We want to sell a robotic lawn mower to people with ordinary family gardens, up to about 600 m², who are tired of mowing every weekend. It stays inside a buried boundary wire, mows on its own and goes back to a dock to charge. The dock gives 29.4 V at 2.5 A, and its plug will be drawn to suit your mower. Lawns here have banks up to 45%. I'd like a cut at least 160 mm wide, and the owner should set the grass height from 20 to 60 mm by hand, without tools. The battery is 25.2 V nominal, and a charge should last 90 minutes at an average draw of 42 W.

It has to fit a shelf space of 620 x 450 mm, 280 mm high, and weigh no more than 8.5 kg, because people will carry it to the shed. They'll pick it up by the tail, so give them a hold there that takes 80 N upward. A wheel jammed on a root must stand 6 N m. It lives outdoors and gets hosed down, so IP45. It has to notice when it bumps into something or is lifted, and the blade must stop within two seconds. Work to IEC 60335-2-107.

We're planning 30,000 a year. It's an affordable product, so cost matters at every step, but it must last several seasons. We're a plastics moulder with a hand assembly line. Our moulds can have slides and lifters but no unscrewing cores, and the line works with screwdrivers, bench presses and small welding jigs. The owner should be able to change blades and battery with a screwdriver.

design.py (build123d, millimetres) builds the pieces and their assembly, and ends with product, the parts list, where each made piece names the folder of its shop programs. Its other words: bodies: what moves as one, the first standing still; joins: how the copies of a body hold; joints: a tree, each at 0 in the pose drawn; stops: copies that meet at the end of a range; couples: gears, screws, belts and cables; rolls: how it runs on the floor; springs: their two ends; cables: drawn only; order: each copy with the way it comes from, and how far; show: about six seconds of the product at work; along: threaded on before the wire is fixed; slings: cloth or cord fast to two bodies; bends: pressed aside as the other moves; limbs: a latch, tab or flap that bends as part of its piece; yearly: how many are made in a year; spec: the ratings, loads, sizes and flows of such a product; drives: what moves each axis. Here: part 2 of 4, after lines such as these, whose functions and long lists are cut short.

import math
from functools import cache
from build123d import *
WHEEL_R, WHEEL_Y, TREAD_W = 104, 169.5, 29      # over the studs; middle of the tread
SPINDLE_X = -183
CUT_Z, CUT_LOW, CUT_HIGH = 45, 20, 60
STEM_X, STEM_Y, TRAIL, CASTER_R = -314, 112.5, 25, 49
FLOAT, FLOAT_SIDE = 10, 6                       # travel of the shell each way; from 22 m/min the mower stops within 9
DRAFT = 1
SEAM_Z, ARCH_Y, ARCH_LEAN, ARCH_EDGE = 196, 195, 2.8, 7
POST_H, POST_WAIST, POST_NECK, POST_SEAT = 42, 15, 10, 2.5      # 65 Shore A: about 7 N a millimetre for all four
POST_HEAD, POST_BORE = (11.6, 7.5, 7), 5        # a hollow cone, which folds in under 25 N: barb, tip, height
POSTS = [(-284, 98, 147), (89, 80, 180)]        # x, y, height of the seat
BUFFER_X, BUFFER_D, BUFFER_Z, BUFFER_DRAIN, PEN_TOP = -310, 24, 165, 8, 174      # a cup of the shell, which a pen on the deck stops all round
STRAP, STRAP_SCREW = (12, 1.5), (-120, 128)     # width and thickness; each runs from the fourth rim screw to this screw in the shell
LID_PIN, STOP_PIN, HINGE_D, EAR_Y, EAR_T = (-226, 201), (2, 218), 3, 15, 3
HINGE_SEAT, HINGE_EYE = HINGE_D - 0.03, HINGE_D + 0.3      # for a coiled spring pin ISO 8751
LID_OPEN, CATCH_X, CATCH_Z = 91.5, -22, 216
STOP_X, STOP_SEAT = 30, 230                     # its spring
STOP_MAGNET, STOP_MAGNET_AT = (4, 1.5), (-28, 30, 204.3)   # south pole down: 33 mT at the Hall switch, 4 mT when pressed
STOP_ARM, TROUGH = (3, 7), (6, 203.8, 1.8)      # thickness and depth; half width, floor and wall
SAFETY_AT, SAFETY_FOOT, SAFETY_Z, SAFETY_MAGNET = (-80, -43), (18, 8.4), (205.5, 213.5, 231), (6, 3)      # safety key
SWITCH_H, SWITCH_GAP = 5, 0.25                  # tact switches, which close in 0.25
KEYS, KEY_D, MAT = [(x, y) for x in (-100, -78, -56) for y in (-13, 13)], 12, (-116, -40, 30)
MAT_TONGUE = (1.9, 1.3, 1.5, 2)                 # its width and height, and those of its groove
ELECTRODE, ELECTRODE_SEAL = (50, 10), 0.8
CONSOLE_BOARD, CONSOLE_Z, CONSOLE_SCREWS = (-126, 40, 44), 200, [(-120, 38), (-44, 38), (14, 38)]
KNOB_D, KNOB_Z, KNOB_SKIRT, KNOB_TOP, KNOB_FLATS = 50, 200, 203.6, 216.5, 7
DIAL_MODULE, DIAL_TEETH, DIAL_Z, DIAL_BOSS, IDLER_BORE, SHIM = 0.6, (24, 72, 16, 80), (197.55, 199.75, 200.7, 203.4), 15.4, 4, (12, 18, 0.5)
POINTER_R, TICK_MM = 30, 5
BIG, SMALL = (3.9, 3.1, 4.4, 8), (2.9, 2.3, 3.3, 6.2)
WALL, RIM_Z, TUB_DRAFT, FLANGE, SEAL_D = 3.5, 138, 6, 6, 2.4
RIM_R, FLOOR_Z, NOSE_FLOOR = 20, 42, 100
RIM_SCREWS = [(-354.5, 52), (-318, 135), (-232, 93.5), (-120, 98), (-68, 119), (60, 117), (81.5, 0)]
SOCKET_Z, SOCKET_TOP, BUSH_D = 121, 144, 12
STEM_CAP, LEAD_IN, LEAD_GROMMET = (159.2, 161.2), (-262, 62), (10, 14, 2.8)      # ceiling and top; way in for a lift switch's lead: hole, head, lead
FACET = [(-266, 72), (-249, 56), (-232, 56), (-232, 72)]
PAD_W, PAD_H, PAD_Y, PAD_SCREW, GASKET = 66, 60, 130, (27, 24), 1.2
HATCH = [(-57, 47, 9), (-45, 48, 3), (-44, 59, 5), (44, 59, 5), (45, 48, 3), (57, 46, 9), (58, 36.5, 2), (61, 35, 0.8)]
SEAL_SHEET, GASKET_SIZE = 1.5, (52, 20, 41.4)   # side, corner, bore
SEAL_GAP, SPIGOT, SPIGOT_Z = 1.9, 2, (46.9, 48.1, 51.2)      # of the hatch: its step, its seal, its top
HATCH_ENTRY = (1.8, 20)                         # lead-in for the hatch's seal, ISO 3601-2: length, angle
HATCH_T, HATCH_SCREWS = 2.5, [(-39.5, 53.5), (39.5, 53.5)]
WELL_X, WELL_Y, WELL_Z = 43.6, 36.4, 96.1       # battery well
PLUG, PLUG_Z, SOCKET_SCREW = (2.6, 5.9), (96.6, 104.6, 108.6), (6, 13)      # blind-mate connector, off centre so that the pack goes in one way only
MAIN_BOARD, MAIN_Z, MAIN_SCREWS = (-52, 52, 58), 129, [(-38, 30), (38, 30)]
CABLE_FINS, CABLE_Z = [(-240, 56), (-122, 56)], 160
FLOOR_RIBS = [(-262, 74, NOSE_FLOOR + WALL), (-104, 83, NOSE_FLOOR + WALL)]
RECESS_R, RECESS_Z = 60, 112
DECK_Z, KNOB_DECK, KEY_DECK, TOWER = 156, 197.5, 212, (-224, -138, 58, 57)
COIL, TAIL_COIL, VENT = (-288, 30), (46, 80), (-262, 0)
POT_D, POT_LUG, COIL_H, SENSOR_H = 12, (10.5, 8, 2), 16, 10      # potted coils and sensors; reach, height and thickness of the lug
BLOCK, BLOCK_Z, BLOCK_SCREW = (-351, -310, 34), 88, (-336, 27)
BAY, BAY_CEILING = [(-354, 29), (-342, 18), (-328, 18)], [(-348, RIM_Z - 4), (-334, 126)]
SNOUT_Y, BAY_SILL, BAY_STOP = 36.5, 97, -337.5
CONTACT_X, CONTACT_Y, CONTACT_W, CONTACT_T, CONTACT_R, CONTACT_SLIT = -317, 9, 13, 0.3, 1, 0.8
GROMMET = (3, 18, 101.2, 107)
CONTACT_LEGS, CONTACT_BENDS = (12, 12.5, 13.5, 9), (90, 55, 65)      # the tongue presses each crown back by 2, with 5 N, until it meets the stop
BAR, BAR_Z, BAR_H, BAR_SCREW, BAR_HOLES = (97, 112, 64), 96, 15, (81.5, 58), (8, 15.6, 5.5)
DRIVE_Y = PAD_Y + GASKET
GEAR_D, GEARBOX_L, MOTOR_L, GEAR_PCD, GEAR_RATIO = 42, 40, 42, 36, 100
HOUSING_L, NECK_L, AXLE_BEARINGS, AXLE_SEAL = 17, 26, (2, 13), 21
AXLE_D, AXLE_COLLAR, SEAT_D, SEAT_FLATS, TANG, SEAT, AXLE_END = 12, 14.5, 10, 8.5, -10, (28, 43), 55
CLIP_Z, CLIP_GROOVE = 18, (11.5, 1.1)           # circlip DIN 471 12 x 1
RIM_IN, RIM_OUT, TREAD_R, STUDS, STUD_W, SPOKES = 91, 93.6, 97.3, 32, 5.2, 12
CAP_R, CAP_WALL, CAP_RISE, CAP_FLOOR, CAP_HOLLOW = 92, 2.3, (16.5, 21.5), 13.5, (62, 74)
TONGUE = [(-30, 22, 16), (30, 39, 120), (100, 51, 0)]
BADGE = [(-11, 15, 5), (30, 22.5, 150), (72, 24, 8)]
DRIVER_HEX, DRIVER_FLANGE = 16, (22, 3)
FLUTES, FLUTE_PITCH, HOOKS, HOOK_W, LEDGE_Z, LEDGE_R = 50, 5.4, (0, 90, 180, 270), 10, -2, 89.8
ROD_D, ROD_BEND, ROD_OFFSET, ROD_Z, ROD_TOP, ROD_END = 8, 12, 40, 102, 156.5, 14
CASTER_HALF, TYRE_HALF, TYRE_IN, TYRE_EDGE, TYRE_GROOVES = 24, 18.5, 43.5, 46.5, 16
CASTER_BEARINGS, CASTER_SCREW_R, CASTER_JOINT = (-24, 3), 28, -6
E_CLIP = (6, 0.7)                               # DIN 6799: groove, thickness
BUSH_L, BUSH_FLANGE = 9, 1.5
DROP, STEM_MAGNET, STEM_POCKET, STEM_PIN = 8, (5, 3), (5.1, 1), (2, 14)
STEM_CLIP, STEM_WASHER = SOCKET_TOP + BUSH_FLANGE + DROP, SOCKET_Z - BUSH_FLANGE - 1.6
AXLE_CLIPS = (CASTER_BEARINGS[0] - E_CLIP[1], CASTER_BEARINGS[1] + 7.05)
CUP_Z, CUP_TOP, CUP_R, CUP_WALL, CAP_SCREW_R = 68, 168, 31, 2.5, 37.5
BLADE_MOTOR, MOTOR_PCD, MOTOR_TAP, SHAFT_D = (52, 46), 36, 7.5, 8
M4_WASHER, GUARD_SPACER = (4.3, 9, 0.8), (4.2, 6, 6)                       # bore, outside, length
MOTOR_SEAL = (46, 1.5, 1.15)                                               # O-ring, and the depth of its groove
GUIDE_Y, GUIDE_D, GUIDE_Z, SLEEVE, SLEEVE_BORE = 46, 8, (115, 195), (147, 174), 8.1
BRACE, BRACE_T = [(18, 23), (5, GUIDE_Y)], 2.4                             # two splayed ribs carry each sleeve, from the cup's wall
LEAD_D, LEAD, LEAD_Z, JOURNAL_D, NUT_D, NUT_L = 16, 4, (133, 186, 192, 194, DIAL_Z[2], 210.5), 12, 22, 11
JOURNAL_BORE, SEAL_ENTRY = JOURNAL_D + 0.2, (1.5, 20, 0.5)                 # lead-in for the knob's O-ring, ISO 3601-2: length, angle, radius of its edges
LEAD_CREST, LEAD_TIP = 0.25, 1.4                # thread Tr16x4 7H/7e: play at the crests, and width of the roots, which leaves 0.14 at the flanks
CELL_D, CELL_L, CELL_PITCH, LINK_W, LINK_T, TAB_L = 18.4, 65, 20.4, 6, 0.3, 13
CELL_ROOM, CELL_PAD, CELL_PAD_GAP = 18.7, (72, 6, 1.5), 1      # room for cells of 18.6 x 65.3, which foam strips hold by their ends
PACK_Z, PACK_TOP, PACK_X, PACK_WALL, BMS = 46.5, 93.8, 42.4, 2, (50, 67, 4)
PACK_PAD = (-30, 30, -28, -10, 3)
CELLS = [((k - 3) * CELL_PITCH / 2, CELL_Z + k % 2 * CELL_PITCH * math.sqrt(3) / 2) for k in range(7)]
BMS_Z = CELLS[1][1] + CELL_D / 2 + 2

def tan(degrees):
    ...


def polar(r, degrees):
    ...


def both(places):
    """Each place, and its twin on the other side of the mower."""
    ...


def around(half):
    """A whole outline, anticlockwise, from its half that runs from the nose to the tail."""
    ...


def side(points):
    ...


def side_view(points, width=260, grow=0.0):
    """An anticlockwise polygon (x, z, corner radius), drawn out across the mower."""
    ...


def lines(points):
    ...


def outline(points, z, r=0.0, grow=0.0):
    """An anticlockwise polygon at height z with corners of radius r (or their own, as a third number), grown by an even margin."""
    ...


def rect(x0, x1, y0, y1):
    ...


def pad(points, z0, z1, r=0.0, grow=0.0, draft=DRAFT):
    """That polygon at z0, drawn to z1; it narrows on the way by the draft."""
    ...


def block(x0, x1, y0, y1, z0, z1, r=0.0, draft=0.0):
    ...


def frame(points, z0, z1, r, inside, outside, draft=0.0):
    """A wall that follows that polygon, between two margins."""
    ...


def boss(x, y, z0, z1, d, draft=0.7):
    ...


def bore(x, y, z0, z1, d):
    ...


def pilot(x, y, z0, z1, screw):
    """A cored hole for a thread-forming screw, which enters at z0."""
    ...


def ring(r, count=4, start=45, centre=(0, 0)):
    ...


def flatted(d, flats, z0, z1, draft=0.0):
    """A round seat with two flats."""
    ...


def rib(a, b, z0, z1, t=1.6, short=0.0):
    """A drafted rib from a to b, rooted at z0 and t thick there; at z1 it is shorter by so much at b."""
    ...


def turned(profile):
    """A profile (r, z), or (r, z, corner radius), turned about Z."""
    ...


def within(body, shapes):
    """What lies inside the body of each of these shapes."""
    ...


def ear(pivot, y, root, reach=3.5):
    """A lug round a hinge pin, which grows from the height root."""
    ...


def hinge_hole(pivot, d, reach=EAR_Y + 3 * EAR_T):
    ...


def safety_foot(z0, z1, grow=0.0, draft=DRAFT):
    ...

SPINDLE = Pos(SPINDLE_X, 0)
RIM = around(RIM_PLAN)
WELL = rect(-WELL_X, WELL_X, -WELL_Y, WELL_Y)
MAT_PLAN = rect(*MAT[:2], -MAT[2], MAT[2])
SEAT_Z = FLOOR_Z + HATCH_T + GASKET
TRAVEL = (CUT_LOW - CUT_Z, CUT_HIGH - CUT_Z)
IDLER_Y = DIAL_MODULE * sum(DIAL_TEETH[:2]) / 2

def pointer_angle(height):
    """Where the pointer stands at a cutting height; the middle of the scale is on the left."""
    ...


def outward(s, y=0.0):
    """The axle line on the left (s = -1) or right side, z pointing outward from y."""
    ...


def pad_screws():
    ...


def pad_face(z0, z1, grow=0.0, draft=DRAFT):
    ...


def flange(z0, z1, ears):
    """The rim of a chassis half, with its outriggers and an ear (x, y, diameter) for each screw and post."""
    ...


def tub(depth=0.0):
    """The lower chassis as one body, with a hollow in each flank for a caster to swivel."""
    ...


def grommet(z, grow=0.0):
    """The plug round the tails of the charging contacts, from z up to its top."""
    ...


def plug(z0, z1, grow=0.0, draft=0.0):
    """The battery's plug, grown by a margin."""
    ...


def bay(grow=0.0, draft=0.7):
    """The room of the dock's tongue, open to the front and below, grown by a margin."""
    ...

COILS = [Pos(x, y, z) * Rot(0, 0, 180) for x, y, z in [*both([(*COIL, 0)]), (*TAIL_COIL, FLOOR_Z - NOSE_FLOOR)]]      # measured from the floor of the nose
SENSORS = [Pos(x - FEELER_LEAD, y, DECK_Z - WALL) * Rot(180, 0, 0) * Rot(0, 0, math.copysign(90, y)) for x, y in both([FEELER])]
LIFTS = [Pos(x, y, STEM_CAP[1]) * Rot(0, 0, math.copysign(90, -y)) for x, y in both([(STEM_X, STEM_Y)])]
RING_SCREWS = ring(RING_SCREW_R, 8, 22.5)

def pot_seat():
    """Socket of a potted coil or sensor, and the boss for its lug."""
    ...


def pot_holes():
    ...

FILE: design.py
def make_lower_chassis():
    stems, lugs = both([(STEM_X, STEM_Y)]), both(RIM_SCREWS)
    ring_screws, rods = [(SPINDLE_X + x, y) for x, y in RING_SCREWS], both([(SPINDLE_X, GUIDE_Y)])
    rod_stop, floor = SLEEVE[0] + TRAVEL[0], NOSE_FLOOR + WALL
    with BuildPart() as chassis:
        add([tub(), *flange(RIM_Z, RIM_Z - 4, [(x, y, 13) for x, y in lugs + both([BAR_SCREW])])])
        # screw lugs, each tied to the wall; ribbed caster sockets; pads for the axle housings
        add([boss(x, y, RIM_Z - 3, RIM_Z - 16, BIG[3]) for x, y in lugs] + [boss(x, y, RIM_Z - 3, SOCKET_Z, 18.4) for x, y in stems])
        for x, y in (lug for lug in lugs if abs(lug[1]) < 130):
            way = outline(RIM, 0, RIM_R).closest_points(Vector(x, y))[0] - Vector(x, y)
            add([Pos(x, y) * rib((0, 0), polar(way.length + 3 + 4.5 * abs(k), math.degrees(math.atan2(way.Y, way.X)) + 45 * k), RIM_Z - 3, RIM_Z - 14 + 2 * abs(k), 1.8) for k in (-1, 0, 1)])
        add([rib((x, y), (u, math.copysign(v, y)), RIM_Z - 3, RIM_Z - 11, 2.2) for x, y in stems for u, v in ((-336, 70), (-313, 72), (-290, 74), (-256, 79), RIM_SCREWS[1])])
        seat = [boss(0, 0, PAD_Y, 112, GEAR_D + 7.5, -DRAFT), *(boss(x, y, PAD_Y, 112, BIG[3] - 0.6, -0.7) for x, y in pad_screws())]
        for s in (-1, 1):
            skirt = outward(s) * frame(rect(-PAD_W / 2, PAD_W / 2, s * PAD_H / 2, -s * PAD_H), PAD_Y, 112, 6, -2.8, -0.4, -0.6)
            add([skirt.cut(block(-PAD_W, PAD_W, 0, 2 * s * PAD_Y, RIM_Z - 3.5, 200)), *(outward(s) * feature for feature in seat)])
        # snout round the dock's bay, cored from below; a flat on the floor
        snout = rect(BAY[0][0], BAY[1][0] + 6, -SNOUT_Y, SNOUT_Y)
        add(pad(snout, RIM_Z, NOSE_FLOOR, 4, draft=0.7).cut(pad(snout, RIM_Z - 4, NOSE_FLOOR - 1, 4, -2.9, -0.7).cut(bay(2, -0.6))))
        add(pad(FACET, NOSE_FLOOR + 1, NOSE_FLOOR - 1.5, 2, 1, 30))
        add(tub(WALL), mode=Mode.SUBTRACT)
        for s in (-1, 1):
            add([outward(s) * h for h in [boss(0, 0, PAD_Y, 108, GEAR_D + 2.5), *(pilot(x, y, PAD_Y, PAD_Y - (9.4, 13)[s * y > 0], BIG) for x, y in pad_screws())]], mode=Mode.SUBTRACT)
        # seat of the hatch, battery well and the posts of the main board
        add([*within(tub(1), [pad(around(HATCH), FLOOR_Z + 1, SEAT_Z + WALL, grow=WALL)]), pad(WELL, WELL_Z + WALL, SEAT_Z, 3, WALL, -DRAFT), pad(WELL, SEAT_Z + 1, SPIGOT_Z[2] + 3, 3, SPIGOT + SEAL_GAP + 3)])
        add([boss(x, y, SEAT_Z + 1, SEAT_Z + 11, SMALL[3] + 0.4) for x, y in both(HATCH_SCREWS)] + [boss(x, y, MAIN_Z, WELL_Z + 1, 7, -0.8) for x, y in both(MAIN_SCREWS)]
            + [boss(x, y, WELL_Z + 1, PLUG_Z[1], SMALL[3] + 0.4) for x, y in both([SOCKET_SCREW])])
        add([pad(around(HATCH), SEAT_Z, FLOOR_Z - 1, grow=0.3, draft=-DRAFT), pad(WELL, WELL_Z, FLOOR_Z, 3, draft=-DRAFT), plug(WELL_Z - 1, WELL_Z + 4, 2.8, 0.6)]
            + [pilot(x, y, PLUG_Z[1], WELL_Z, SMALL) for x, y in both([SOCKET_SCREW])], mode=Mode.SUBTRACT)
        add([pilot(x, y, SEAT_Z, SEAT_Z + 9, SMALL) for x, y in both(HATCH_SCREWS)] + [pilot(x, y, MAIN_Z, MAIN_Z - 10, SMALL) for x, y in both(MAIN_SCREWS)]
            + [boss(x, y, WELL_Z - 1, MAIN_Z - 12, 4.2) for x, y in both(MAIN_SCREWS)], mode=Mode.SUBTRACT)
        # recess for the bellows, with the feet of the guide rods; sockets for the coils, bosses for the contact block
        add(boss(SPINDLE_X, 0, floor - 1, RECESS_Z + WALL, 2 * (RECESS_R + WALL), 2))
        add([boss(x, y, RECESS_Z + 1, RECESS_Z + 10, SMALL[3] + 0.4) for x, y in ring_screws] + [boss(x, y, RECESS_Z + 1, rod_stop, 13.4) for x, y in rods]
            + [Pos(0, 0, floor) * at * part for at in COILS for part in pot_seat()] + [boss(x, y, NOSE_FLOOR, floor + 8, SMALL[3] + 0.6) for x, y in both([BLOCK_SCREW])]
            + [boss(x, y, RIM_Z - 1, SOCKET_TOP, 18.4) for x, y in stems] + [rib((x - 6, y), (x + 6, y), floor - 1, RIM_Z - 4, 2.2) for x, y in both(CABLE_FINS)])
        add([grommet(floor - 1, 2.2), *within(tub(1), [bay(WALL - 0.5)])])
        add(bay().cut(rib((BAY_STOP, 0), (BAY[2][0] + 2, 0), RIM_Z, NOSE_FLOOR, 3.4)), mode=Mode.SUBTRACT)
        add([boss(SPINDLE_X, 0, NOSE_FLOOR - 1, RECESS_Z, 2 * RECESS_R + 1, 2), bore(SPINDLE_X, 0, RECESS_Z - 1, RECESS_Z + 4, 2 * CUP_R + 5)], mode=Mode.SUBTRACT)
        add([pilot(x, y, RECESS_Z, RECESS_Z + 8, SMALL) for x, y in ring_screws] + [bore(x, y, GUIDE_Z[0], rod_stop, GUIDE_D - 0.06) for x, y in rods]
            + [Pos(0, 0, floor) * at * hole for at in COILS for hole in pot_holes()] + [pilot(x, y, NOSE_FLOOR, floor + 6, SMALL) for x, y in both([BLOCK_SCREW])]
            + [grommet(NOSE_FLOOR - 1, -0.1)], mode=Mode.SUBTRACT)
        # ribs across the floor
        add([rib((x, -y), (x, y), z - 1, z + 8, 2.4) for x, y, z in FLOOR_RIBS] + [rib((0, s * (WELL_Y + 2)), (0, s * 113), FLOOR_Z + WALL - 1, 66, 2.4).cut(pad(around(HATCH), FLOOR_Z, SEAT_Z + 1, grow=1)) for s in (-1, 1)])
        # seat of the hatch's seal with its lead-in, seats of the caster bushes, groove of the rim seal, screw holes
        add(pad(WELL, SPIGOT_Z[2] + 0.3, FLOOR_Z, 3, SPIGOT + SEAL_GAP - 0.12, -2), mode=Mode.SUBTRACT)
        entry, slope = HATCH_ENTRY
        add(pad(WELL, SEAT_Z + entry, SEAT_Z - 1, 3, SPIGOT + SEAL_GAP, -slope), mode=Mode.SUBTRACT)
        middle = (SOCKET_Z + SOCKET_TOP) / 2
        add([h for x, y in stems for h in (bore(x, y, SOCKET_Z, SOCKET_Z + BUSH_L, BUSH_D), bore(x, y, SOCKET_TOP, SOCKET_TOP - BUSH_L, BUSH_D), boss(x, y, middle + 4, middle - 4, 11))], mode=Mode.SUBTRACT)
        add(frame(RIM, RIM_Z, RIM_Z - SEAL_GAP, RIM_R, 0, 3, DRAFT), mode=Mode.SUBTRACT)
        add([pilot(x, y, RIM_Z, RIM_Z - 14, BIG) for x, y in lugs] + [bore(x, y, RIM_Z, RIM_Z - 5, BIG[2]) for x, y in both([BAR_SCREW])], mode=Mode.SUBTRACT)
    return chassis.part


def cord(path):
    with BuildPart() as seal:
        with BuildSketch(Plane(path @ 0, z_dir=path % 0)):
            Circle(SEAL_D / 2)
        sweep(path=path)
    return seal.part


def make_rim_seal():
    return cord(outline(RIM, RIM_Z - SEAL_GAP + SEAL_D / 2, RIM_R, 1.5))


def housing_top(depth=0.0):
    """The upper chassis as one body: deck, knob well and key deck."""
    front, step, back, half = TOWER
    parts = [pad(RIM, RIM_Z - 5, DECK_Z - depth, RIM_R, -2 - depth, 3),
             pad(rect(front, step + 40, -half, half), KNOB_DECK - depth, DECK_Z - 8, 28, -depth, -1.5),
             pad(rect(step, back, -half - 0.6, half + 0.6), KEY_DECK - depth, DECK_Z - 8, 14, -depth, -1.5)]
    deck, well, keys = (p.fillet(r - depth, p.edges().group_by(Axis.Z)[-1]) for p, r in zip(parts, (6, 4, 4)))
    return deck.fuse(well, keys)


def journal_bore():
    """The bearing of the height screw. The knob's O-ring enters it from below, through a cone with rounded edges."""
    (length, angle, edge), r, under = SEAL_ENTRY, JOURNAL_BORE / 2, KNOB_DECK - WALL
    mouth = r + length * tan(angle)
    return SPINDLE * turned([(0, under - 1), (mouth + 1, under - 1), (mouth + 1, under), (mouth, under, edge), (r, under + length, edge), (r, KNOB_Z), (0, KNOB_Z)])


def make_upper_chassis():
    stems, lugs, posts = both([(STEM_X, STEM_Y)]), both([*RIM_SCREWS, BAR_SCREW]), both(POSTS)
    rods, electrodes = both([(SPINDLE_X, GUIDE_Y)]), both([ELECTRODE])
    with BuildPart() as chassis:
        add([housing_top(), *flange(RIM_Z, RIM_Z + WALL, [(x, y, 13) for x, y in lugs] + [(x, y, 27) for x, y, _ in posts])])
        # caps over the caster stems with the seats of the lift switches, pedestals of the rubber posts; the wall goes on below the rim as a lip
        add([at * boss(POT_LUG[0], 0, RIM_Z + 1 - STEM_CAP[1], POT_LUG[1], SMALL[3] + 1.2) for at in LIFTS] + [at * pot_seat()[0] for at in LIFTS])
        add([boss(x, y, RIM_Z + 1, STEM_CAP[1], 25, 1) for x, y in stems] + [boss(x, y, z, RIM_Z + 1, 21, -1) for x, y, z in posts])
        add([housing_top(WALL), pad(RIM, RIM_Z, RIM_Z - 6, RIM_R, 1, 0).cut(pad(RIM, RIM_Z, RIM_Z - 4, RIM_R, -WALL - 0.2, TUB_DRAFT))], mode=Mode.SUBTRACT)
        add([boss(x, y, RIM_Z, STEM_CAP[0], 19.6, 1) for x, y in stems] + [boss(x, y, z - POST_SEAT, RIM_Z, 16.4, -1) for x, y, z in posts]
            + [bore(x, y, z - 4, z, POST_NECK) for x, y, z in posts] + [bore(x, y, RIM_Z, RIM_Z + WALL, BIG[2]) for x, y in lugs], mode=Mode.SUBTRACT)
        # buttressed pen for the shell's buffer, with a drain at each corner; sockets for the Hall sensors, holes of the breather and the grommets
        for angle, reach, half in ((0, FLOAT, 15), (90, FLOAT_SIDE, 19), (180, FLOAT, 15), (270, FLOAT_SIDE, 19)):
            at, wall = Pos(BUFFER_X, 0) * Rot(0, 0, angle), BUFFER_D / 2 + reach + 1.5
            add([at * rib((wall, -half), (wall, half), DECK_Z - 1, PEN_TOP, 3)] + [at * rib((wall, y), (wall + 6, y), DECK_Z - 3, PEN_TOP - 1, 2.2, 5) for y in (-9, 0, 9)])
        add([at * part for at in SENSORS for part in pot_seat()])
        add([at * hole for at in SENSORS + LIFTS for hole in pot_holes()] + [boss(*VENT, DECK_Z - WALL, DECK_Z, 8, -0.6)]
            + [boss(x, y, DECK_Z - WALL, DECK_Z, LEAD_GROMMET[0], -0.6) for x, y in both([LEAD_IN])], mode=Mode.SUBTRACT)
        # bearing of the height screw, ribbed to the heads of the guide rods; post of the idler
        under = KNOB_DECK - WALL
        add([SPINDLE * rib(polar(12.5, a), polar(r, a), under + 1, under - 4.5, 2.4) for a, r in ((0, 34), (90, GUIDE_Y), (180, 34), (270, GUIDE_Y))]
            + [boss(SPINDLE_X, 0, under + 1, under - 4.5, 28).cut(boss(SPINDLE_X, 0, under + 1, under - 4.5, 23, -0.7))])
        add([boss(SPINDLE_X, 0, KNOB_DECK - 0.1, KNOB_Z, DIAL_BOSS), boss(SPINDLE_X, IDLER_Y, KNOB_DECK - 0.1, DIAL_Z[3], IDLER_BORE - 0.1, 0.52)] + [boss(x, y, KNOB_DECK - 2, SLEEVE[1] + TRAVEL[1], 13) for x, y in rods])
        add([journal_bore()] + [bore(x, y, GUIDE_Z[1] + 0.2, 180, GUIDE_D + 0.2) for x, y in rods], mode=Mode.SUBTRACT)
        # ears of lid and stop button, seats of catch and spring, key holes, bosses of console board and rain electrodes
        add([rib((LID_PIN[0] - 4, s * EAR_Y), (LID_PIN[0] + 4, s * EAR_Y), DECK_Z - 1, LID_PIN[1] + 3.5, EAR_T + 0.5) for s in (-1, 1)]
            + [ear(STOP_PIN, s * EAR_Y, KEY_DECK - 1) for s in (-1, 1)] + [boss(CATCH_X, 0, KEY_DECK - 1, CATCH_Z, 8.8), boss(CATCH_X, 0, KEY_DECK - 1, CATCH_Z - 13, SMALL[3]), boss(STOP_X, 0, KEY_DECK - 1, KEY_DECK + 3, 12.4)])
        add(housing_top(WALL).intersect(block(LID_PIN[0] - 5, LID_PIN[0] + 6, -30, 30, RIM_Z, KNOB_DECK)).solid(), mode=Mode.SUBTRACT)
        add([boss(x, y, KEY_DECK - 1, CONSOLE_Z, SMALL[3] + 0.2) for x, y in both(CONSOLE_SCREWS)] + [boss(x, y, KEY_DECK - 1, KEY_DECK - 9, SMALL[3]) for x, y in electrodes])
        add([hinge_hole(LID_PIN, HINGE_SEAT), hinge_hole(STOP_PIN, HINGE_SEAT), pilot(CATCH_X, 0, CATCH_Z, CATCH_Z - 11, SMALL), boss(CATCH_X, 0, CATCH_Z, CATCH_Z - 2, 6, 45), bore(STOP_X, 0, KEY_DECK, KEY_DECK + 4, 8.8)]
            + [bore(x, y, KEY_DECK - 4, KEY_DECK, KEY_D + 0.6) for x, y in KEYS] + [pilot(x, y, CONSOLE_Z, KEY_DECK - 2, SMALL) for x, y in both(CONSOLE_SCREWS)]
            + [pilot(x, y, KEY_DECK, KEY_DECK - 9, SMALL) for x, y in electrodes], mode=Mode.SUBTRACT)
        # groove for the key mat's tongue; troughs for the stop magnets and the socket of the safety key, which drain to the sides
        _, _, wide, deep = MAT_TONGUE
        add(frame(MAT_PLAN, KEY_DECK - WALL, KEY_DECK - WALL + deep, 6, -1.35 - wide / 2, -1.35 + wide / 2), mode=Mode.SUBTRACT)
        (half, floor, wall), (x, y, _), (u, v), under, flank = TROUGH, STOP_MAGNET_AT, SAFETY_AT, KEY_DECK - WALL + 0.5, TOWER[3] - 1
        add([block(x - 1 - half - wall, x - 1 + half + wall, s * (y - half - wall), s * flank, under, floor - wall, 1, DRAFT) for s in (-1, 1)]
            + [safety_foot(under, SAFETY_Z[0] - 2.2, 2.3), block(u - 3.6, u + 3.6, v, -flank, under, SAFETY_Z[0] - 2.2, draft=DRAFT)])
        add([block(x - 0.7 - half, x - 1.3 + half, s * (y - half + 0.3), s * (flank + 8), floor, KEY_DECK + 1, 1, -DRAFT) for s in (-1, 1)]
            + [safety_foot(SAFETY_Z[0], KEY_DECK + 1, 0.12, -0.6), block(u - 1.5, u + 1.5, v, -flank - 8, SAFETY_Z[0], KEY_DECK + 1, draft=-DRAFT)], mode=Mode.SUBTRACT)
        # ticks of the height scale
        add([SPINDLE * Rot(0, 0, pointer_angle(height)) * block(POINTER_R + 0.5, POINTER_R + (4, 6.5)[height % 10 == 0], -0.5, 0.5, KNOB_DECK - 0.4, KNOB_DECK + 1)
             for height in range(CUT_LOW, CUT_HIGH + 1, TICK_MM)], mode=Mode.SUBTRACT)
    return chassis.part

def make_hatch():
    with BuildPart() as hatch:
        add(pad(around(HATCH), FLOOR_Z + HATCH_T, FLOOR_Z))
        add([boss(x, y, FLOOR_Z + 1, SEAT_Z, 7) for x, y in both(HATCH_SCREWS)] + [rib((-36, y), (36, y), FLOOR_Z + 1, PACK_Z) for y in (-24, 0, 24)])
        # spigot that carries the seal into the well, on a step
        step, _, top = SPIGOT_Z
        add([frame(WELL, FLOOR_Z + 1, top, 3, 0.1, SPIGOT + 0.05, 0.6), frame(WELL, FLOOR_Z + 1, step, 3, 1, SPIGOT + SEAL_GAP - 0.2, 0.6)])
        add([bore(x, y, FLOOR_Z, SEAT_Z, SMALL[2]) for x, y in both(HATCH_SCREWS)]
            + [block(x - math.copysign(5, x), x + math.copysign(12, x), y - math.copysign(5, y), y + math.copysign(12, y), FLOOR_Z, FLOOR_Z + 0.6, 5) for x, y in both(HATCH_SCREWS)], mode=Mode.SUBTRACT)
        with BuildSketch(Plane.XY.offset(FLOOR_Z)):
            with Locations((-20, 54)):
                SlotOverall(6.5, 2.5)
        extrude(amount=HATCH_T, mode=Mode.SUBTRACT)
    return hatch.part


def make_hatch_seal():
    return cord(outline(WELL, SPIGOT_Z[1], 3, SPIGOT + SEAL_GAP / 2))


def make_rear_bar():
    x0, x1, half = BAR
    count, pitch, hole = BAR_HOLES
    posts = both([BAR_SCREW])
    with BuildPart() as bar:
        add(block(x0, x1, -half, half, BAR_Z, BAR_Z + BAR_H, 4, DRAFT))
        add(block(x0 + 2.8, x1 - 2.8, 2.8 - half, half - 2.8, BAR_Z + 2.5, BAR_Z + BAR_H + 1, 2, -DRAFT), mode=Mode.SUBTRACT)
        # webs between the holes
        add([rib((x0 + 1.5, y), (x1 - 1.5, y), BAR_Z + 1, BAR_Z + BAR_H - 1, 2) for y in (-3 * pitch, -pitch, pitch, 3 * pitch)])
        add([rib((72, math.copysign(half - 2.4, y)), (x1 - 3, math.copysign(half - 2.4, y)), BAR_Z, RIM_Z - 6, 3.4, 22) for _, y in posts])
        add([boss(x, y, BAR_Z, RIM_Z - 4, BIG[3] + 1.4) for x, y in posts])
        add([pilot(x, y, RIM_Z - 4, RIM_Z - 17, BIG) for x, y in posts] + [boss(x, y, BAR_Z, RIM_Z - 19, 5) for x, y in posts], mode=Mode.SUBTRACT)
        with BuildSketch(Plane.XY.offset(BAR_Z)):
            with Locations(((x0 + x1) / 2, 0)), GridLocations(1, pitch, 1, count):
                Circle(hole / 2)
        extrude(amount=3, mode=Mode.SUBTRACT)
    return bar.part


def ramp(below=0.0):
    """All that lies over the ramp which leads the dock's tongue up to the sill of the bay."""
    x0, x1 = BLOCK[0], BAY[1][0] + 1
    return side_view([(x0 - 3, BLOCK_Z + 0.2 - below), (x1, BAY_SILL - below), (x1, NOSE_FLOOR + 1), (x0 - 3, NOSE_FLOOR + 1)])


def dock_mouth():
    return bay().intersect(ramp()).solid()


def under_ramp():
    return block(BLOCK[0] + 2, BAY[1][0] + 1, -BAY[1][1], BAY[1][1], BLOCK_Z, NOSE_FLOOR, draft=0.7).cut(ramp(2.6))


def contact_window():
    x, y = BAY[1][0] + 1, BAY[1][1]
    return pad(around([(x - 0.3, y), (x + 5, y), (x + 10, y - 2.5)]), BLOCK_Z, NOSE_FLOOR, draft=-0.7)


def make_contact_block():
    x0, x1, half = BLOCK
    screws, outer = both([BLOCK_SCREW]), block(x0, x1, -half, half, NOSE_FLOOR, BLOCK_Z, 3, 2)
    with BuildPart() as tray:
        add(outer)
        add(block(x0 + 2.2, x1 - 2.2, 2.2 - half, half - 2.2, NOSE_FLOOR, BLOCK_Z + 2.2, 1, 2), mode=Mode.SUBTRACT)
        # screw wells, the rib that clamps the contacts, ramp and cheeks of the mouth
        add([boss(x, y, BLOCK_Z + 1, NOSE_FLOOR, 11, 1) for x, y in screws] + [rib((CONTACT_X - 6, -17), (CONTACT_X - 6, 17), BLOCK_Z + 1, NOSE_FLOOR - CONTACT_T, 2)])
        add(within(outer, [bay(2).intersect(block(x0 - 9, BAY[1][0] + 1, -half, half, BLOCK_Z, NOSE_FLOOR)).solid()]))
        add([boss(x, y, BLOCK_Z, NOSE_FLOOR - 2.5, 7.4, 1) for x, y in screws] + [bore(x, y, BLOCK_Z, NOSE_FLOOR, SMALL[2]) for x, y in screws], mode=Mode.SUBTRACT)
        # mouth for the dock's tongue, window under the contacts, a sunk panel, drains
        add([dock_mouth(), under_ramp(), contact_window(), block(-328, -318, -16, 16, BLOCK_Z, BLOCK_Z + 0.7, 1)]
            + [bore(x + d, y, BLOCK_Z, BLOCK_Z + 3, 4) for x, y in screws for d in (-9, 9)], mode=Mode.SUBTRACT)
    return tray.part


def make_contact():
    """The tail stands along z; the strip lies under the floor at z = 0, and its two fingers rise into the bay toward -x."""
    radius = CONTACT_R + CONTACT_T / 2
    with BuildPart() as contact:
        with BuildSketch(Plane.XZ):
            with BuildLine():
                edge = Line((0, CONTACT_LEGS[0] + CONTACT_R), (0, CONTACT_R))
                for angle, leg in zip(CONTACT_BENDS, CONTACT_LEGS[1:]):
                    bend = JernArc(edge @ 1, edge % 1, radius, -angle)
                    edge = Line(bend @ 1, bend @ 1 + bend % 1 * leg)
            trace(line_width=CONTACT_T)
        extrude(amount=CONTACT_W / 2, both=True)
        add(block(-40, 2 - radius - CONTACT_LEGS[1], -CONTACT_SLIT / 2, CONTACT_SLIT / 2, -2, 30), mode=Mode.SUBTRACT)
    return contact.part


def contact_tails(z0, z1):
    return [block(CONTACT_X - CONTACT_T / 2, CONTACT_X + CONTACT_T / 2, y - CONTACT_W / 2, y + CONTACT_W / 2, z0, z1) for y in (-CONTACT_Y, CONTACT_Y)]


def make_contact_seal():
    with BuildPart() as seal:
        add(grommet(GROMMET[2], 0.45))
        add(contact_tails(*GROMMET[2:]), mode=Mode.SUBTRACT)
    return seal.part


def make_post():
    """Its foot is pulled into the chassis from below; the shell is pushed over its head."""
    neck, top, (barb, tip, high) = POST_NECK / 2, POST_H + POST_SEAT, POST_HEAD
    with BuildPart() as post:
        add(turned([(0, -8.5), (4, -8.5), (7, -3.6), (7, -POST_SEAT), (neck, -POST_SEAT), (neck, 0), (9, 0), (9, 2.5), (8, 4, 2), (POST_WAIST / 2, POST_H / 2, 40),
                    (8, POST_H - 4, 2), (9, POST_H - 2.5), (9, POST_H), (neck, POST_H), (neck, top), (barb / 2, top), (barb / 2, top + 1), (tip / 2, top + high), (0, top + high)]))
        add(boss(0, 0, top + high, POST_H - 1, POST_BORE, 2), mode=Mode.SUBTRACT)
    return post.part


@cache
def make_shell_strap():
    """Its slack lets the shell float. It is drawn for the right side, about x = 0."""
    (width, t), inner, outer, low, top = STRAP, RIM_SCREWS[3][1], STRAP_SCREW[1], RIM_Z + WALL, SEAM_Z
    middle, end = (inner + outer) / 2, 5.5
    with BuildPart() as strap:
        add(Plane.YZ * pad([(inner - end, low), (middle + t / 2, low, 4 + t), (middle + t / 2, top - t, 4), (outer + end, top - t),
                            (outer + end, top), (middle - t / 2, top, 4 + t), (middle - t / 2, low + t, 4), (inner - end, low + t)], -width / 2, width / 2, draft=0))
        add([bore(0, inner, low - 1, low + t + 1, BIG[2]), bore(0, outer, top - t - 1, top + 1, BIG[2])], mode=Mode.SUBTRACT)
    return strap.part


def make_key_mat():
    x0, x1, half = MAT
    top = KEY_DECK - WALL
    with BuildPart() as mat:
        add(block(x0, x1, -half, half, CONSOLE_Z, top, 6, DRAFT))
        add(block(x0 + 2.4, x1 - 2.4, 2.4 - half, half - 2.4, CONSOLE_Z, top - 1.2, 4, DRAFT), mode=Mode.SUBTRACT)
        wide, high, _, _ = MAT_TONGUE
        add([boss(x, y, top - 1, KEY_DECK + 3, KEY_D, 2) for x, y in KEYS] + [frame(MAT_PLAN, top - 0.5, top + high, 6, -1.35 - wide / 2, -1.35 + wide / 2)])
        fillet(mat.edges().group_by(Axis.Z)[-1], 1.2)
        add([boss(x, y, top - 1.2, KEY_DECK + 1, KEY_D - 2.6, 2) for x, y in KEYS], mode=Mode.SUBTRACT)
        # plungers, and webs between the keys that stand on the board
        add([boss(x, y, KEY_DECK + 2, CONSOLE_Z + SWITCH_H + SWITCH_GAP, 4.4, 2) for x, y in KEYS])
        add([rib((x0 + 1, 0), (x1 - 1, 0), top - 0.5, CONSOLE_Z)] + [rib(((a + b) / 2, 1 - half), ((a + b) / 2, half - 1), top - 0.5, CONSOLE_Z) for (a, _), (b, _) in zip(KEYS[::2], KEYS[2::2])])
    return mat.part


def make_board(size, holes):
    x0, x1, half = size
    with BuildPart() as board:
        with BuildSketch():
            with Locations(((x0 + x1) / 2, 0)):
                RectangleRounded(x1 - x0, 2 * half, 3)
            with Locations(both(holes)):
                Circle(1.6, mode=Mode.SUBTRACT)
        extrude(amount=1.6)
    return board.part


def make_main_board():
    return make_board(MAIN_BOARD, MAIN_SCREWS)


def make_console_board():
    return make_board(CONSOLE_BOARD, CONSOLE_SCREWS)


# ================================================================ battery
PACK_HALF = CELL_L / 2 + LINK_T + CELL_PAD_GAP + PACK_WALL
PACK_NOTCH = SOCKET_SCREW[0] + PLUG[0] + 0.3


def make_pack_half():
    """Open toward z = 0, where the two halves are welded."""
    case, floor = rect(-PACK_X, PACK_X, PACK_Z, PACK_TOP), PACK_HALF - PACK_WALL
    gap = CELL_PITCH / math.sqrt(3)
    pegs = [(x, z + gap) for x, z in CELLS[::2]] + [(x, z - gap) for x, z in CELLS[1::2]] + [(x, CELLS[1][1] + gap / 2) for x, _ in CELLS[::2]]
    with BuildPart() as half:
        add(pad(case, 0, PACK_HALF, 4, draft=0.6))
        add(pad(case, 0, floor, 4, -PACK_WALL, 0.6), mode=Mode.SUBTRACT)
        add([boss(x, z, floor + 1, floor - 10, 2 * gap - CELL_ROOM) for x, z in pegs]
            + [rib((s * (BMS[0] / 2 + 0.9), PACK_TOP - 1.2), (s * (BMS[0] / 2 + 0.9), BMS_Z - 1), floor + 1, floor - 12) for s in (-1, 1)])
        add([boss(x, z, floor - 10, floor - 1, 2.2) for x, z in pegs], mode=Mode.SUBTRACT)
        # a shelf carries the protection board clear of the cells; the notch takes the plug in either half
        add(rib((-BMS[0] / 2 - 1.4, BMS_Z - 0.8), (BMS[0] / 2 + 1.4, BMS_Z - 0.8), floor + 1, 12))
        add(block(-PACK_NOTCH, PACK_NOTCH, PACK_TOP - 4, PACK_TOP + 1, 0, PLUG[1] + 0.3, draft=0.6), mode=Mode.SUBTRACT)
        # a tongue on one side and its step on the other locate the halves for the ultrasonic weld
        inside = PACK_X - PACK_WALL
        add(block(inside, inside + 0.9, PACK_Z + 6, PACK_TOP - 6, 0.5, -1.2))
        add(block(1 - inside, -inside - 0.95, PACK_Z + 5.9, PACK_TOP - 5.9, 0, 1.3), mode=Mode.SUBTRACT)
    return half.part


def make_strip(length):
    with BuildPart() as strip:
        with BuildSketch():
            with Locations((length / 2, 0)):
                RectangleRounded(length + LINK_W, LINK_W, 1.5)
        extrude(amount=LINK_T)
    return strip.part


def make_cell_link():
    return make_strip(CELL_PITCH)


def make_cell_tab():
    return make_strip(TAB_L - LINK_W / 2)


def make_pack_pad():
    with BuildPart() as foam:
        extrude(Face(outline(rect(*PACK_PAD[:4]), 0, 3)), PACK_PAD[4], dir=(0, 0, 1))
    return foam.part


def make_cell_pad():
    length, width, t = CELL_PAD
    with BuildPart() as foam:
        with BuildSketch():
            RectangleRounded(length, width, 1)
        extrude(amount=t)
    return foam.part


# ================================================================ wheel drive
def make_axle_housing():
    inner, outer = AXLE_BEARINGS
    with BuildPart() as housing:
        add(pad_face(0, HOUSING_L, -0.3))
        add(pad_face(WALL, HOUSING_L + 1, -2.2, -0.6), mode=Mode.SUBTRACT)
        add([boss(0, 0, 1, NECK_L, 27.2, 1)] + [rib((0, 0), polar(r, a), 1, HOUSING_L - 2, 2) for a, r in ((0, 31.5), (90, 28.5), (180, 31.5), (270, 28.5))])
        # feet that stand on the chassis and set the gasket's squeeze; seats of the gearbox pilot, two bearings 6801 and the lip seal
        add([boss(x, y, 1, -GASKET, 7.4) for x, y in pad_screws()])
        add(turned([(0, -1), (11.05, -1), (11.05, inner - 0.3), (10.455, inner + 0.5), (10.455, inner + 5), (9.3, inner + 5), (9.45, outer), (10.455, outer), (10.455, outer + 4.7), (10.65, outer + 5.2),
                    (10.7, AXLE_SEAL), (10.88, AXLE_SEAL), (10.96, NECK_L - 0.5), (11.4, NECK_L), (0, NECK_L)]), mode=Mode.SUBTRACT)
        add([bore(x, y, -GASKET, WALL, BIG[2]) for x, y in pad_screws()] + [bore(x, y, 0, WALL, 3.4) for x, y in ring(GEAR_PCD / 2)], mode=Mode.SUBTRACT)
    return housing.part


def make_axle_gasket():
    """Its faces seal housing to chassis; its bore grips the gearbox, and so shuts off the gearbox's screw holes."""
    size, corner, hole = GASKET_SIZE
    with BuildPart() as gasket:
        with BuildSketch():
            RectangleRounded(size, size, corner)
            Circle(hole / 2, mode=Mode.SUBTRACT)
        extrude(amount=SEAL_SHEET)
    return gasket.part


def axle_profile():
    """(diameter, z) from the tang to the tip of the M8 thread."""
    d, z = AXLE_D + 0.01, AXLE_BEARINGS[0]
    return [(SEAT_D - 1, TANG), (SEAT_D, TANG + 0.5), (SEAT_D, 0.5), (AXLE_COLLAR, 0.5), (AXLE_COLLAR, z), (d, z), (d, SEAT[0] - 0.8), (d - 0.6, SEAT[0]),
            (SEAT_D, SEAT[0]), (SEAT_D, SEAT[1] - 0.8), (SEAT_D - 1, SEAT[1] - 0.3), (8, SEAT[1] - 0.3), (8, AXLE_END - 0.8), (6.4, AXLE_END)]


AXLE_RELIEF = (6.2, SEAT[1] - 0.3, 2)


def groove(d, z, width, outside=30):
    return turned([(d / 2, z), (outside / 2, z), (outside / 2, z + width), (d / 2, z + width)])


def flats(across_flats, z0, z1):
    return [block(-10, 10, s * across_flats / 2, s * 12, z0, z1) for s in (-1, 1)]


def make_axle():
    with BuildPart() as axle:
        add(turned([(0, TANG), *((d / 2, z) for d, z in axle_profile()), (0, AXLE_END)]))
        add([groove(CLIP_GROOVE[0], CLIP_Z, CLIP_GROOVE[1]), groove(*AXLE_RELIEF)], mode=Mode.SUBTRACT)
        add(flats(SEAT_FLATS, TANG, 0.5) + flats(SEAT_FLATS, SEAT[0], SEAT[1]), mode=Mode.SUBTRACT)
    return axle.part


HUB = [z + DRIVE_Y - WHEEL_Y for z in SEAT]
EDGE = TREAD_W / 2


def ledge_windows():
    """Openings in the wheel's web, through which the mould forms the ledges for the hubcap."""
    return [Rot(0, 0, a) * block(LEDGE_R - 2.5, RIM_IN + 0.2, -HOOK_W / 2 - 1, HOOK_W / 2 + 1, LEDGE_Z, -EDGE - 1, draft=-0.6) for a in HOOKS]


def driver_seat():
    """The room of the wheel driver, which is moulded in."""
    (d, t), middle = DRIVER_FLANGE, sum(HUB) / 2
    return hexagon(DRIVER_HEX, *HUB).fuse(bore(0, 0, middle - t / 2, middle + t / 2, d))


def make_wheel_driver():
    """It takes the torque of the axle's flats and the clamp of the nut, and passes 12 MPa to the wheel at peak torque."""
    with BuildPart() as driver:
        add(driver_seat())
        add(flatted(SEAT_D + 0.1, SEAT_FLATS + 0.1, *HUB), mode=Mode.SUBTRACT)
    return driver.part


@cache
def make_wheel():
    web = -EDGE + 3
    with BuildPart() as wheel:
        add(turned([(0, HUB[0]), (15.5, HUB[0]), (16, -EDGE), (23.4, -EDGE), (23.6, -20.5), (25.8, -20.5), (26, -EDGE), (RIM_OUT + 0.3, -EDGE), (RIM_OUT, EDGE), (RIM_IN + 0.3, EDGE),
                    (RIM_IN, web), (18.4, web), (18, HUB[0] + 2.5), (13.5, HUB[0] + 2.5), (13.2, HUB[1]), (0, HUB[1])]))
        add([rib(polar(12, a), polar(RIM_IN + 1, a), web - 0.5, 3, 1.8).cut(bore(0, 0, -20, HUB[0] + 1, 35)) for a in range(15, 360, 360 // SPOKES)])
        add(driver_seat(), mode=Mode.SUBTRACT)
        # ledges for the hubcap's hooks, and a notch at each to lift its edge
        add([Rot(0, 0, a) * side_view([(LEDGE_R, LEDGE_Z), (RIM_IN + 1, LEDGE_Z), (RIM_IN + 1, LEDGE_Z + 5), (LEDGE_R + 0.05, LEDGE_Z + 1)], HOOK_W / 2) for a in HOOKS])
        add(ledge_windows() + [Rot(0, 0, a) * block(RIM_IN - 1, RIM_OUT - 0.5, -4, 4, EDGE - 2, EDGE + 1) for a in HOOKS], mode=Mode.SUBTRACT)
    return wheel.part


def studs():
    """Two staggered rows, which overlap a little: angle, and from where to where across the tread."""
    return [(k * 360 / STUDS, (-2, 2)[k % 2], (EDGE, -EDGE)[k % 2]) for k in range(STUDS)]


def make_tread():
    with BuildPart() as tread:
        add(turned([(RIM_OUT + 0.3, -EDGE), (TREAD_R - 0.3, -EDGE, 0.8), (TREAD_R, 0), (TREAD_R - 0.3, EDGE, 0.8), (RIM_OUT, EDGE)]))
        stud = [(TREAD_R - 1.5, -STUD_W), (TREAD_R + 1, -STUD_W / 2 - 0.2, 2), (WHEEL_R, -STUD_W / 2 + 0.2, 1.2), (WHEEL_R, STUD_W / 2 - 0.2, 1.2), (TREAD_R + 1, STUD_W / 2 + 0.2, 2), (TREAD_R - 1.5, STUD_W)]
        add([Rot(0, 0, a) * pad(stud, z0, z1, draft=0.6) for a, z0, z1 in studs()])
    return tread.part


def make_hubcap():
    rim, top = CAP_RISE

    def lens(depth):
        """All that lies under its domed face."""
        face = Edge.make_bezier(*side([(0, top - depth), (CAP_R / 2, top - depth), (CAP_R + 3, rim - 0.3 - depth)]))
        return Solid.revolve(Face(Wire([face, *lines([face @ 1, *side([(CAP_R + 3, 0), (0, 0)]), face @ 0])])), 360, Axis.Z)

    def scoop(grow):
        """The hollow that runs round the tongue."""
        floor, (r0, r1) = CAP_FLOOR - grow, CAP_HOLLOW
        cone = turned([(0, floor), (r0 + grow / 4, floor, 3), (r0 + grow / 4 + (r1 - r0) * (23 - floor) / 4.8, 23), (0, 23)])
        return cone.cut(pad(around(TONGUE), 24, floor - 1, grow=-2 - 1.2 * grow, draft=-32))

    badge = around(BADGE)
    with BuildPart() as cap:
        add(lens(0).intersect(turned([(0, EDGE), (CAP_R, EDGE), (CAP_R - 0.1, 25), (0, 25)])).solid())
        add(lens(CAP_WALL).intersect(bore(0, 0, 5, 25, 2 * CAP_R - 5)).solid().cut(scoop(CAP_WALL)), mode=Mode.SUBTRACT)
        add(scoop(CAP_WALL).intersect(bore(0, 0, 5, EDGE + 0.5, 2 * CAP_R)).solids())
        angles = [180 + (k - (FLUTES - 1) / 2) * FLUTE_PITCH for k in range(FLUTES)]
        flute = Solid.make_loft([outline(rect(26, CAP_HOLLOW[0] - 1.5, -0.9, 0.9), CAP_FLOOR - 0.1), outline(rect(26.5, CAP_HOLLOW[0] - 12, -0.3, 0.3), CAP_FLOOR + 0.9)], ruled=True)
        add(scoop(0).cut(*(Rot(0, 0, a) * flute for a in angles)), mode=Mode.SUBTRACT)
        add(pad(badge, 17, 23, grow=0.1, draft=-14).cut(pad(badge, 17, 23, grow=-0.3, draft=14), lens(0.8)), mode=Mode.SUBTRACT)
        # snap hooks, which a screwdriver frees through the windows in the wheel's web
        leg = block(LEDGE_R - 1.9, LEDGE_R - 0.3, -HOOK_W / 2, HOOK_W / 2, LEDGE_Z - 4, EDGE + 1, draft=-0.55)
        barb = side_view([(LEDGE_R - 0.6, LEDGE_Z - 3.9), (LEDGE_R + 0.75, LEDGE_Z - 1), (LEDGE_R + 0.75, LEDGE_Z - 0.05), (LEDGE_R - 0.6, LEDGE_Z - 0.05)], HOOK_W / 2 - 0.6)
        add([Rot(0, 0, a) * leg.fuse(barb) for a in HOOKS])
    return cap.part


# ================================================================ caster
def rod_corners():
    """From the top of the stem to the end of the axle; the stem stands on the z axis."""
    return [Vector(0, 0, ROD_TOP), Vector(0, 0, ROD_Z), Vector(0, ROD_OFFSET, ROD_Z), Vector(TRAIL, ROD_OFFSET, CASTER_R), Vector(TRAIL, -ROD_END, CASTER_R)]


CASTER_AXLE = Pos(TRAIL, 0, CASTER_R) * Rot(90, 0, 0)
THRUST_PIN = Pos(0, STEM_PIN[1] / 2, STEM_WASHER - STEM_PIN[0] / 2) * Rot(90, 0, 0)


def make_caster_rod():
    d, width = E_CLIP[0], E_CLIP[1] + 0.1
    with BuildPart() as rod:
        with BuildLine():
            FilletPolyline(*rod_corners(), radius=ROD_BEND)
        with BuildSketch(Plane.XY.offset(ROD_TOP)):
            Circle(ROD_D / 2)
        sweep()
        chamfer([e for f in rod.faces().filter_by(GeomType.PLANE) for e in f.edges()], 0.5)
        add([groove(d, STEM_CLIP - 0.05, width, 10)] + [CASTER_AXLE * groove(d, z - 0.05, width, 10) for z in AXLE_CLIPS], mode=Mode.SUBTRACT)
        # seat of the magnet; hole of the thrust pin, on the neutral axis of a knock at the wheel
        add([bore(0, 0, ROD_TOP - STEM_POCKET[1], ROD_TOP, STEM_POCKET[0]), THRUST_PIN * bore(0, 0, 0, STEM_PIN[1], STEM_PIN[0])], mode=Mode.SUBTRACT)
    return rod.part


def make_caster_bush():
    """Pressed in, its bore leaves the plated stem 0.25 of play."""
    r, inside = BUSH_D / 2 + 0.04, ROD_D / 2 + 0.21
    with BuildPart() as bush:
        add(turned([(inside + 0.4, -BUSH_FLANGE), (8, -BUSH_FLANGE), (8, 0), (r, 0), (r, BUSH_L - 1), (r - 0.4, BUSH_L - 0.5), (inside - 0.04, BUSH_L - 0.5), (inside + 0.05, 0.4 - BUSH_FLANGE)]))
    return bush.part


def caster_screws():
    return ring(CASTER_SCREW_R, 3, 1)


def make_caster_hub():
    a, b = CASTER_BEARINGS
    face = -CASTER_HALF
    with BuildPart() as hub:
        add(turned([(11.4, face - 0.5), (13.6, face - 0.5), (15, face + 0.5), (TYRE_EDGE - 2, face + 2, 2), (TYRE_EDGE - 0.33, -TYRE_HALF - 1.3), (TYRE_EDGE - 0.3, -TYRE_HALF), (TYRE_IN + 0.1, -TYRE_HALF), (TYRE_IN - 0.3, TYRE_HALF - 3),
                    (TYRE_IN - 2.1, TYRE_HALF - 3), (TYRE_IN - 2.5, face + 4.3, 1), (13.8, face + 3), (13.2, b + 7.5), (11.4, b + 7.5),
                    (11.2, b + 7), (11.1, b), (10.1, b), (9.7, a + 7), (11.1, a + 7), (11.2, a)]))
        add([boss(x, y, face + 2.5, CASTER_JOINT, SMALL[3] + 0.4) for x, y in caster_screws()]
            + [rib(polar(12.5, a), polar(TYRE_IN - 1.5, a), face + 2.5, -2) for a in (61, 181, 301)])
        # crush ribs that grip the bearings, each with a lead-in
        ribs = [[(10.95, a + 7.5), (10.95, a + 1.5), (11.6, a), (11.6, a + 7.5)], [(10.95, b + 5.5), (10.95, b - 0.5), (11.6, b - 0.5), (11.6, b + 7)]]
        add([Rot(0, 0, angle) * side_view(points, 0.7) for points in ribs for angle in range(0, 360, 45)])
        add([pilot(x, y, CASTER_JOINT, face + 4, SMALL) for x, y in caster_screws()], mode=Mode.SUBTRACT)
    return hub.part


def make_caster_cap():
    face = CASTER_HALF
    with BuildPart() as cap:
        add(turned([(0, face), (15, face), (TYRE_EDGE - 2, face - 2, 2), (TYRE_EDGE - 0.33, TYRE_HALF + 1.3), (TYRE_EDGE - 0.3, TYRE_HALF), (TYRE_IN - 0.3, TYRE_HALF), (TYRE_IN - 0.35, TYRE_HALF - 2.8), (TYRE_IN - 2.2, TYRE_HALF - 2.8),
                    (TYRE_IN - 2.4, face - 4.3, 1), (15, face - 2.4), (0, face - 2.4)][::-1]))
        add([boss(x, y, CASTER_JOINT, face - 2, 13.6, -0.6) for x, y in caster_screws()])
        add([boss(x, y, CASTER_JOINT + 2.4, face + 1, 10, -0.8) for x, y in caster_screws()] + [bore(x, y, CASTER_JOINT, 0, SMALL[2]) for x, y in caster_screws()]
            + [groove(2 * r, face - 0.5, 1, 2 * r + 1.8) for r in (11, 13.5)], mode=Mode.SUBTRACT)
    return cap.part


def make_caster_tyre():
    with BuildPart() as tyre:
        with BuildSketch(Plane.XZ):
            with BuildLine():
                ThreePointArc((TYRE_EDGE, -TYRE_HALF), (CASTER_R, 0), (TYRE_EDGE, TYRE_HALF))
                Polyline((TYRE_EDGE, TYRE_HALF), (TYRE_IN - 0.35, TYRE_HALF), (TYRE_IN + 0.05, -TYRE_HALF), (TYRE_EDGE, -TYRE_HALF))
            make_face()
        revolve(axis=Axis.Z)
        # cross grooves, which run from edge to edge, wider at the one and the other by turns
        for k in range(TYRE_GROOVES):
            way = (-1, 1)[k % 2]
            ends = outline(rect(TYRE_EDGE - 1, 52, -1.5, 1.5), way * (TYRE_HALF + 0.5)), outline(rect(CASTER_R - 1.2, 52, -0.9, 0.9), 0), outline(rect(TYRE_EDGE - 0.6, 52, -1, 1), -way * (TYRE_HALF + 0.5))
            add(Rot(0, 0, 14 + k * 360 / TYRE_GROOVES) * Solid.make_loft(ends, ruled=True), mode=Mode.SUBTRACT)
    return tyre.part


# ================================================================ cutting unit, about the spindle
MOTOR_Z = CUP_Z + 3
MOTOR_SCREWS, GUARD_SCREWS = ring(MOTOR_PCD / 2, 3, 30), ring(MOTOR_PCD / 2, 3, 90)
GUARD_SEAT = MOTOR_Z - GUARD_SPACER[2]
CUP_MOUTH = CUP_R - CUP_WALL + (CUP_TOP - CUP_Z) * tan(0.55)


def make_motor_cup(sleeve=SLEEVE_BORE):
    top = CUP_MOUTH + CUP_WALL
    screws, sleeves = ring(CAP_SCREW_R), both([(0, GUIDE_Y)])
    flange = [(-x - BRACE_T, y) for x, y in BRACE] + [(x + BRACE_T, y) for x, y in BRACE[::-1]]
    with BuildPart() as cup:
        add(turned([(0, CUP_Z - 5), (10.4, CUP_Z - 5), (10.5, CUP_Z), (CUP_R, CUP_Z, 2), (top, CUP_TOP - 3), (top + 2.9, CUP_TOP - 3), (top + 3, CUP_TOP), (0, CUP_TOP)]))
        add([pad(around(flange), CUP_TOP, CUP_TOP - 3)] + [boss(x, y, CUP_TOP, CUP_TOP - 11, SMALL[3] + 0.4) for x, y in screws]
            + [boss(x, y, CUP_TOP, z, 13.4) for x, y in sleeves for z in SLEEVE] + [rib((0, -GUIDE_Y), (0, GUIDE_Y), CUP_TOP - 2, SLEEVE[0] + 2, 2)])
        # braces for the sleeves, and ribs that tie the cap's bosses to the wall
        add([rib(*((u * x, v * y) for x, y in BRACE), CUP_TOP - 2, SLEEVE[0] + 1, BRACE_T) for u in (-1, 1) for v in (-1, 1)]
            + [rib(a, b, CUP_TOP, CUP_TOP - 10, BRACE_T) for a, b in zip(ring(CUP_MOUTH), screws)])
        add(turned([(0, CUP_Z - 6), (7.96, CUP_Z - 6), (7.96, CUP_Z), (6, CUP_Z), (6, MOTOR_Z - 1.6), (11.05, MOTOR_Z - 1.6), (11.05, MOTOR_Z), (CUP_R - CUP_WALL, MOTOR_Z, 1), (CUP_MOUTH, CUP_TOP), (0, CUP_TOP)]), mode=Mode.SUBTRACT)
        add(block(CUP_R - 5, CUP_R + 6, -3, 3, CABLE_Z - 4, CUP_TOP + 1, draft=-2), mode=Mode.SUBTRACT)      # way out for the cable
        add([bore(x, y, CUP_Z, MOTOR_Z, 4.5) for x, y in MOTOR_SCREWS] + [bore(x, y, CUP_Z, MOTOR_Z, GUARD_SPACER[1] + 0.2) for x, y in GUARD_SCREWS]
            + [pilot(x, y, CUP_TOP, CUP_TOP - 9, SMALL) for x, y in screws], mode=Mode.SUBTRACT)
        # the first guide is reamed, and holds the blades within 0.5 of their place
        add([bore(0, -GUIDE_Y, *SLEEVE, sleeve)] if sleeve >= GUIDE_D else [boss(0, -GUIDE_Y, CUP_TOP - 8, z, sleeve, -0.52) for z in SLEEVE], mode=Mode.SUBTRACT)
        # the second guide is a slot, which takes up the error in the rods' distance; the O-ring lies outside the motor's screws
        r, (inside, thick, deep) = GUIDE_D / 2 + 0.1, MOTOR_SEAL
        add([block(-r, r, GUIDE_Y - r - 0.4, GUIDE_Y + r + 0.4, CUP_TOP - 8, z, r - 0.1, -0.52) for z in SLEEVE]
            + [groove(inside - 0.6, MOTOR_Z - deep, deep, inside + 2 * thick + 0.8)], mode=Mode.SUBTRACT)
    return cup.part


def nut_seat():
    """The room of the height nut, which is moulded in."""
    return Pos(0, 0, CUP_TOP - NUT_L) * bore(0, 0, 0, NUT_L, NUT_D).cut(groove(*NUT_GROOVE))


def make_cup_cap():
    """Its ribs centre it in the cup."""
    with BuildPart() as cap:
        with BuildSketch(Plane.XY.offset(CUP_TOP)):
            Circle(CUP_R + 4)
            with Locations(ring(CAP_SCREW_R)):
                Circle(4.5)
            with Locations(ring(CAP_SCREW_R)):
                Circle(SMALL[2] / 2, mode=Mode.SUBTRACT)
            Circle(LEAD_D / 2 + 0.6, mode=Mode.SUBTRACT)
        extrude(amount=3)
        add([boss(0, 0, CUP_TOP, CUP_TOP - NUT_L, NUT_D + 6)] + [rib(polar(12, a), polar(CUP_MOUTH - 0.1, a), CUP_TOP, CUP_TOP - 6, 2, 0.4) for a in range(45, 360, 90)])
        add(nut_seat(), mode=Mode.SUBTRACT)
    return cap.part


NUT_GROOVE = (20, 4.5, 2)


def lead_grooves(root, way, starts):
    """Turns of the trapezoidal groove, which opens outward (way = 1) or inward from its root."""
    deep = LEAD / 2 + 2 * LEAD_CREST
    wide = LEAD_TIP / 2 + deep * tan(15)
    section = Face(Wire.make_polygon(side([(root, -LEAD_TIP / 2), (root + way * deep, -wide), (root + way * deep, wide), (root, LEAD_TIP / 2)])))
    turn = Solid.sweep(section, Edge.make_helix(LEAD, LEAD, root), is_frenet=True)
    return [Pos(0, 0, z) * turn for z in starts]

def make_height_nut():
    first = (LEAD_Z[0] + LEAD // 2 - CUP_TOP + NUT_L) % LEAD - LEAD
    with BuildPart() as nut:
        Cylinder(NUT_D / 2, NUT_L, align=(Align.CENTER, Align.CENTER, Align.MIN))
        add(groove(*NUT_GROOVE), mode=Mode.SUBTRACT)
        Hole((LEAD_D - LEAD) / 2)
        for turn in lead_grooves(LEAD_D / 2 + LEAD_CREST, -1, range(first - LEAD, NUT_L + LEAD // 2, LEAD)):
            add(turn, mode=Mode.SUBTRACT, clean=False)
    return nut.part


def lead_profile():
    """(diameter, z) of the height screw: thread, collar, journal and the seat of the knob."""
    tip, _, under, collar, shoulder, top = LEAD_Z
    return [(LEAD_D - 4, tip), (LEAD_D, tip + 2), (LEAD_D, under), (20, under), (20, collar), (JOURNAL_D, collar), (JOURNAL_D, shoulder), (SEAT_D, shoulder), (SEAT_D, top - 0.5), (SEAT_D - 1, top)]


LEAD_RELIEF, LEAD_SEAL = (11, LEAD_Z[1], LEAD_Z[2] - LEAD_Z[1]), (9.8, 196, 2)


def make_height_screw():
    with BuildPart() as screw:
        add(turned([(0, LEAD_Z[0]), *((d / 2, z) for d, z in lead_profile()), (0, LEAD_Z[-1])]))
        add([groove(*LEAD_RELIEF), groove(*LEAD_SEAL), *flats(KNOB_FLATS, *LEAD_Z[-2:]), bore(0, 0, LEAD_Z[-1], LEAD_Z[-1] - 8, 4), bore(0, 0, LEAD_Z[-1], LEAD_Z[-1] - 11, 3.3)], mode=Mode.SUBTRACT)
        for turn in lead_grooves((LEAD_D - LEAD) / 2 - LEAD_CREST, 1, range(LEAD_Z[0] - LEAD, LEAD_Z[1] + 1, LEAD)):
            add(turn, mode=Mode.SUBTRACT, clean=False)
    return screw.part


def gear(teeth, z0, z1, first, shift=0.0):
    """Involute teeth of 20 degrees, thinned for 0.12 of backlash; the first points at that angle."""
    m, pressure = DIAL_MODULE, math.radians(20)
    pitch = m * teeth / 2
    base, root, tip = pitch * math.cos(pressure), pitch + (shift - 1.25) * m, pitch + (shift + 1) * m

    def half(r):
        """Half the angle of a tooth at that radius."""
        roll = math.acos(min(base / r, 1))
        return math.degrees((m * (math.pi / 4 + shift * math.tan(pressure)) - 0.03) / pitch + math.tan(pressure) - pressure - math.tan(roll) + roll)

    flanks = [Edge.make_three_point_arc(*(Vector(*polar(r, first + k * 360 / teeth + s * half(r)), z0) for r in (root, (root + tip) / 2, tip)[::-s])) for k in range(teeth) for s in (-1, 1)]
    lands = [Edge.make_line(a @ 1, b @ 0) for a, b in zip(flanks, flanks[1:] + flanks[:1])]
    return Solid.extrude(Face(Wire([edge for pair in zip(flanks, lands) for edge in pair])), (0, 0, z1 - z0))
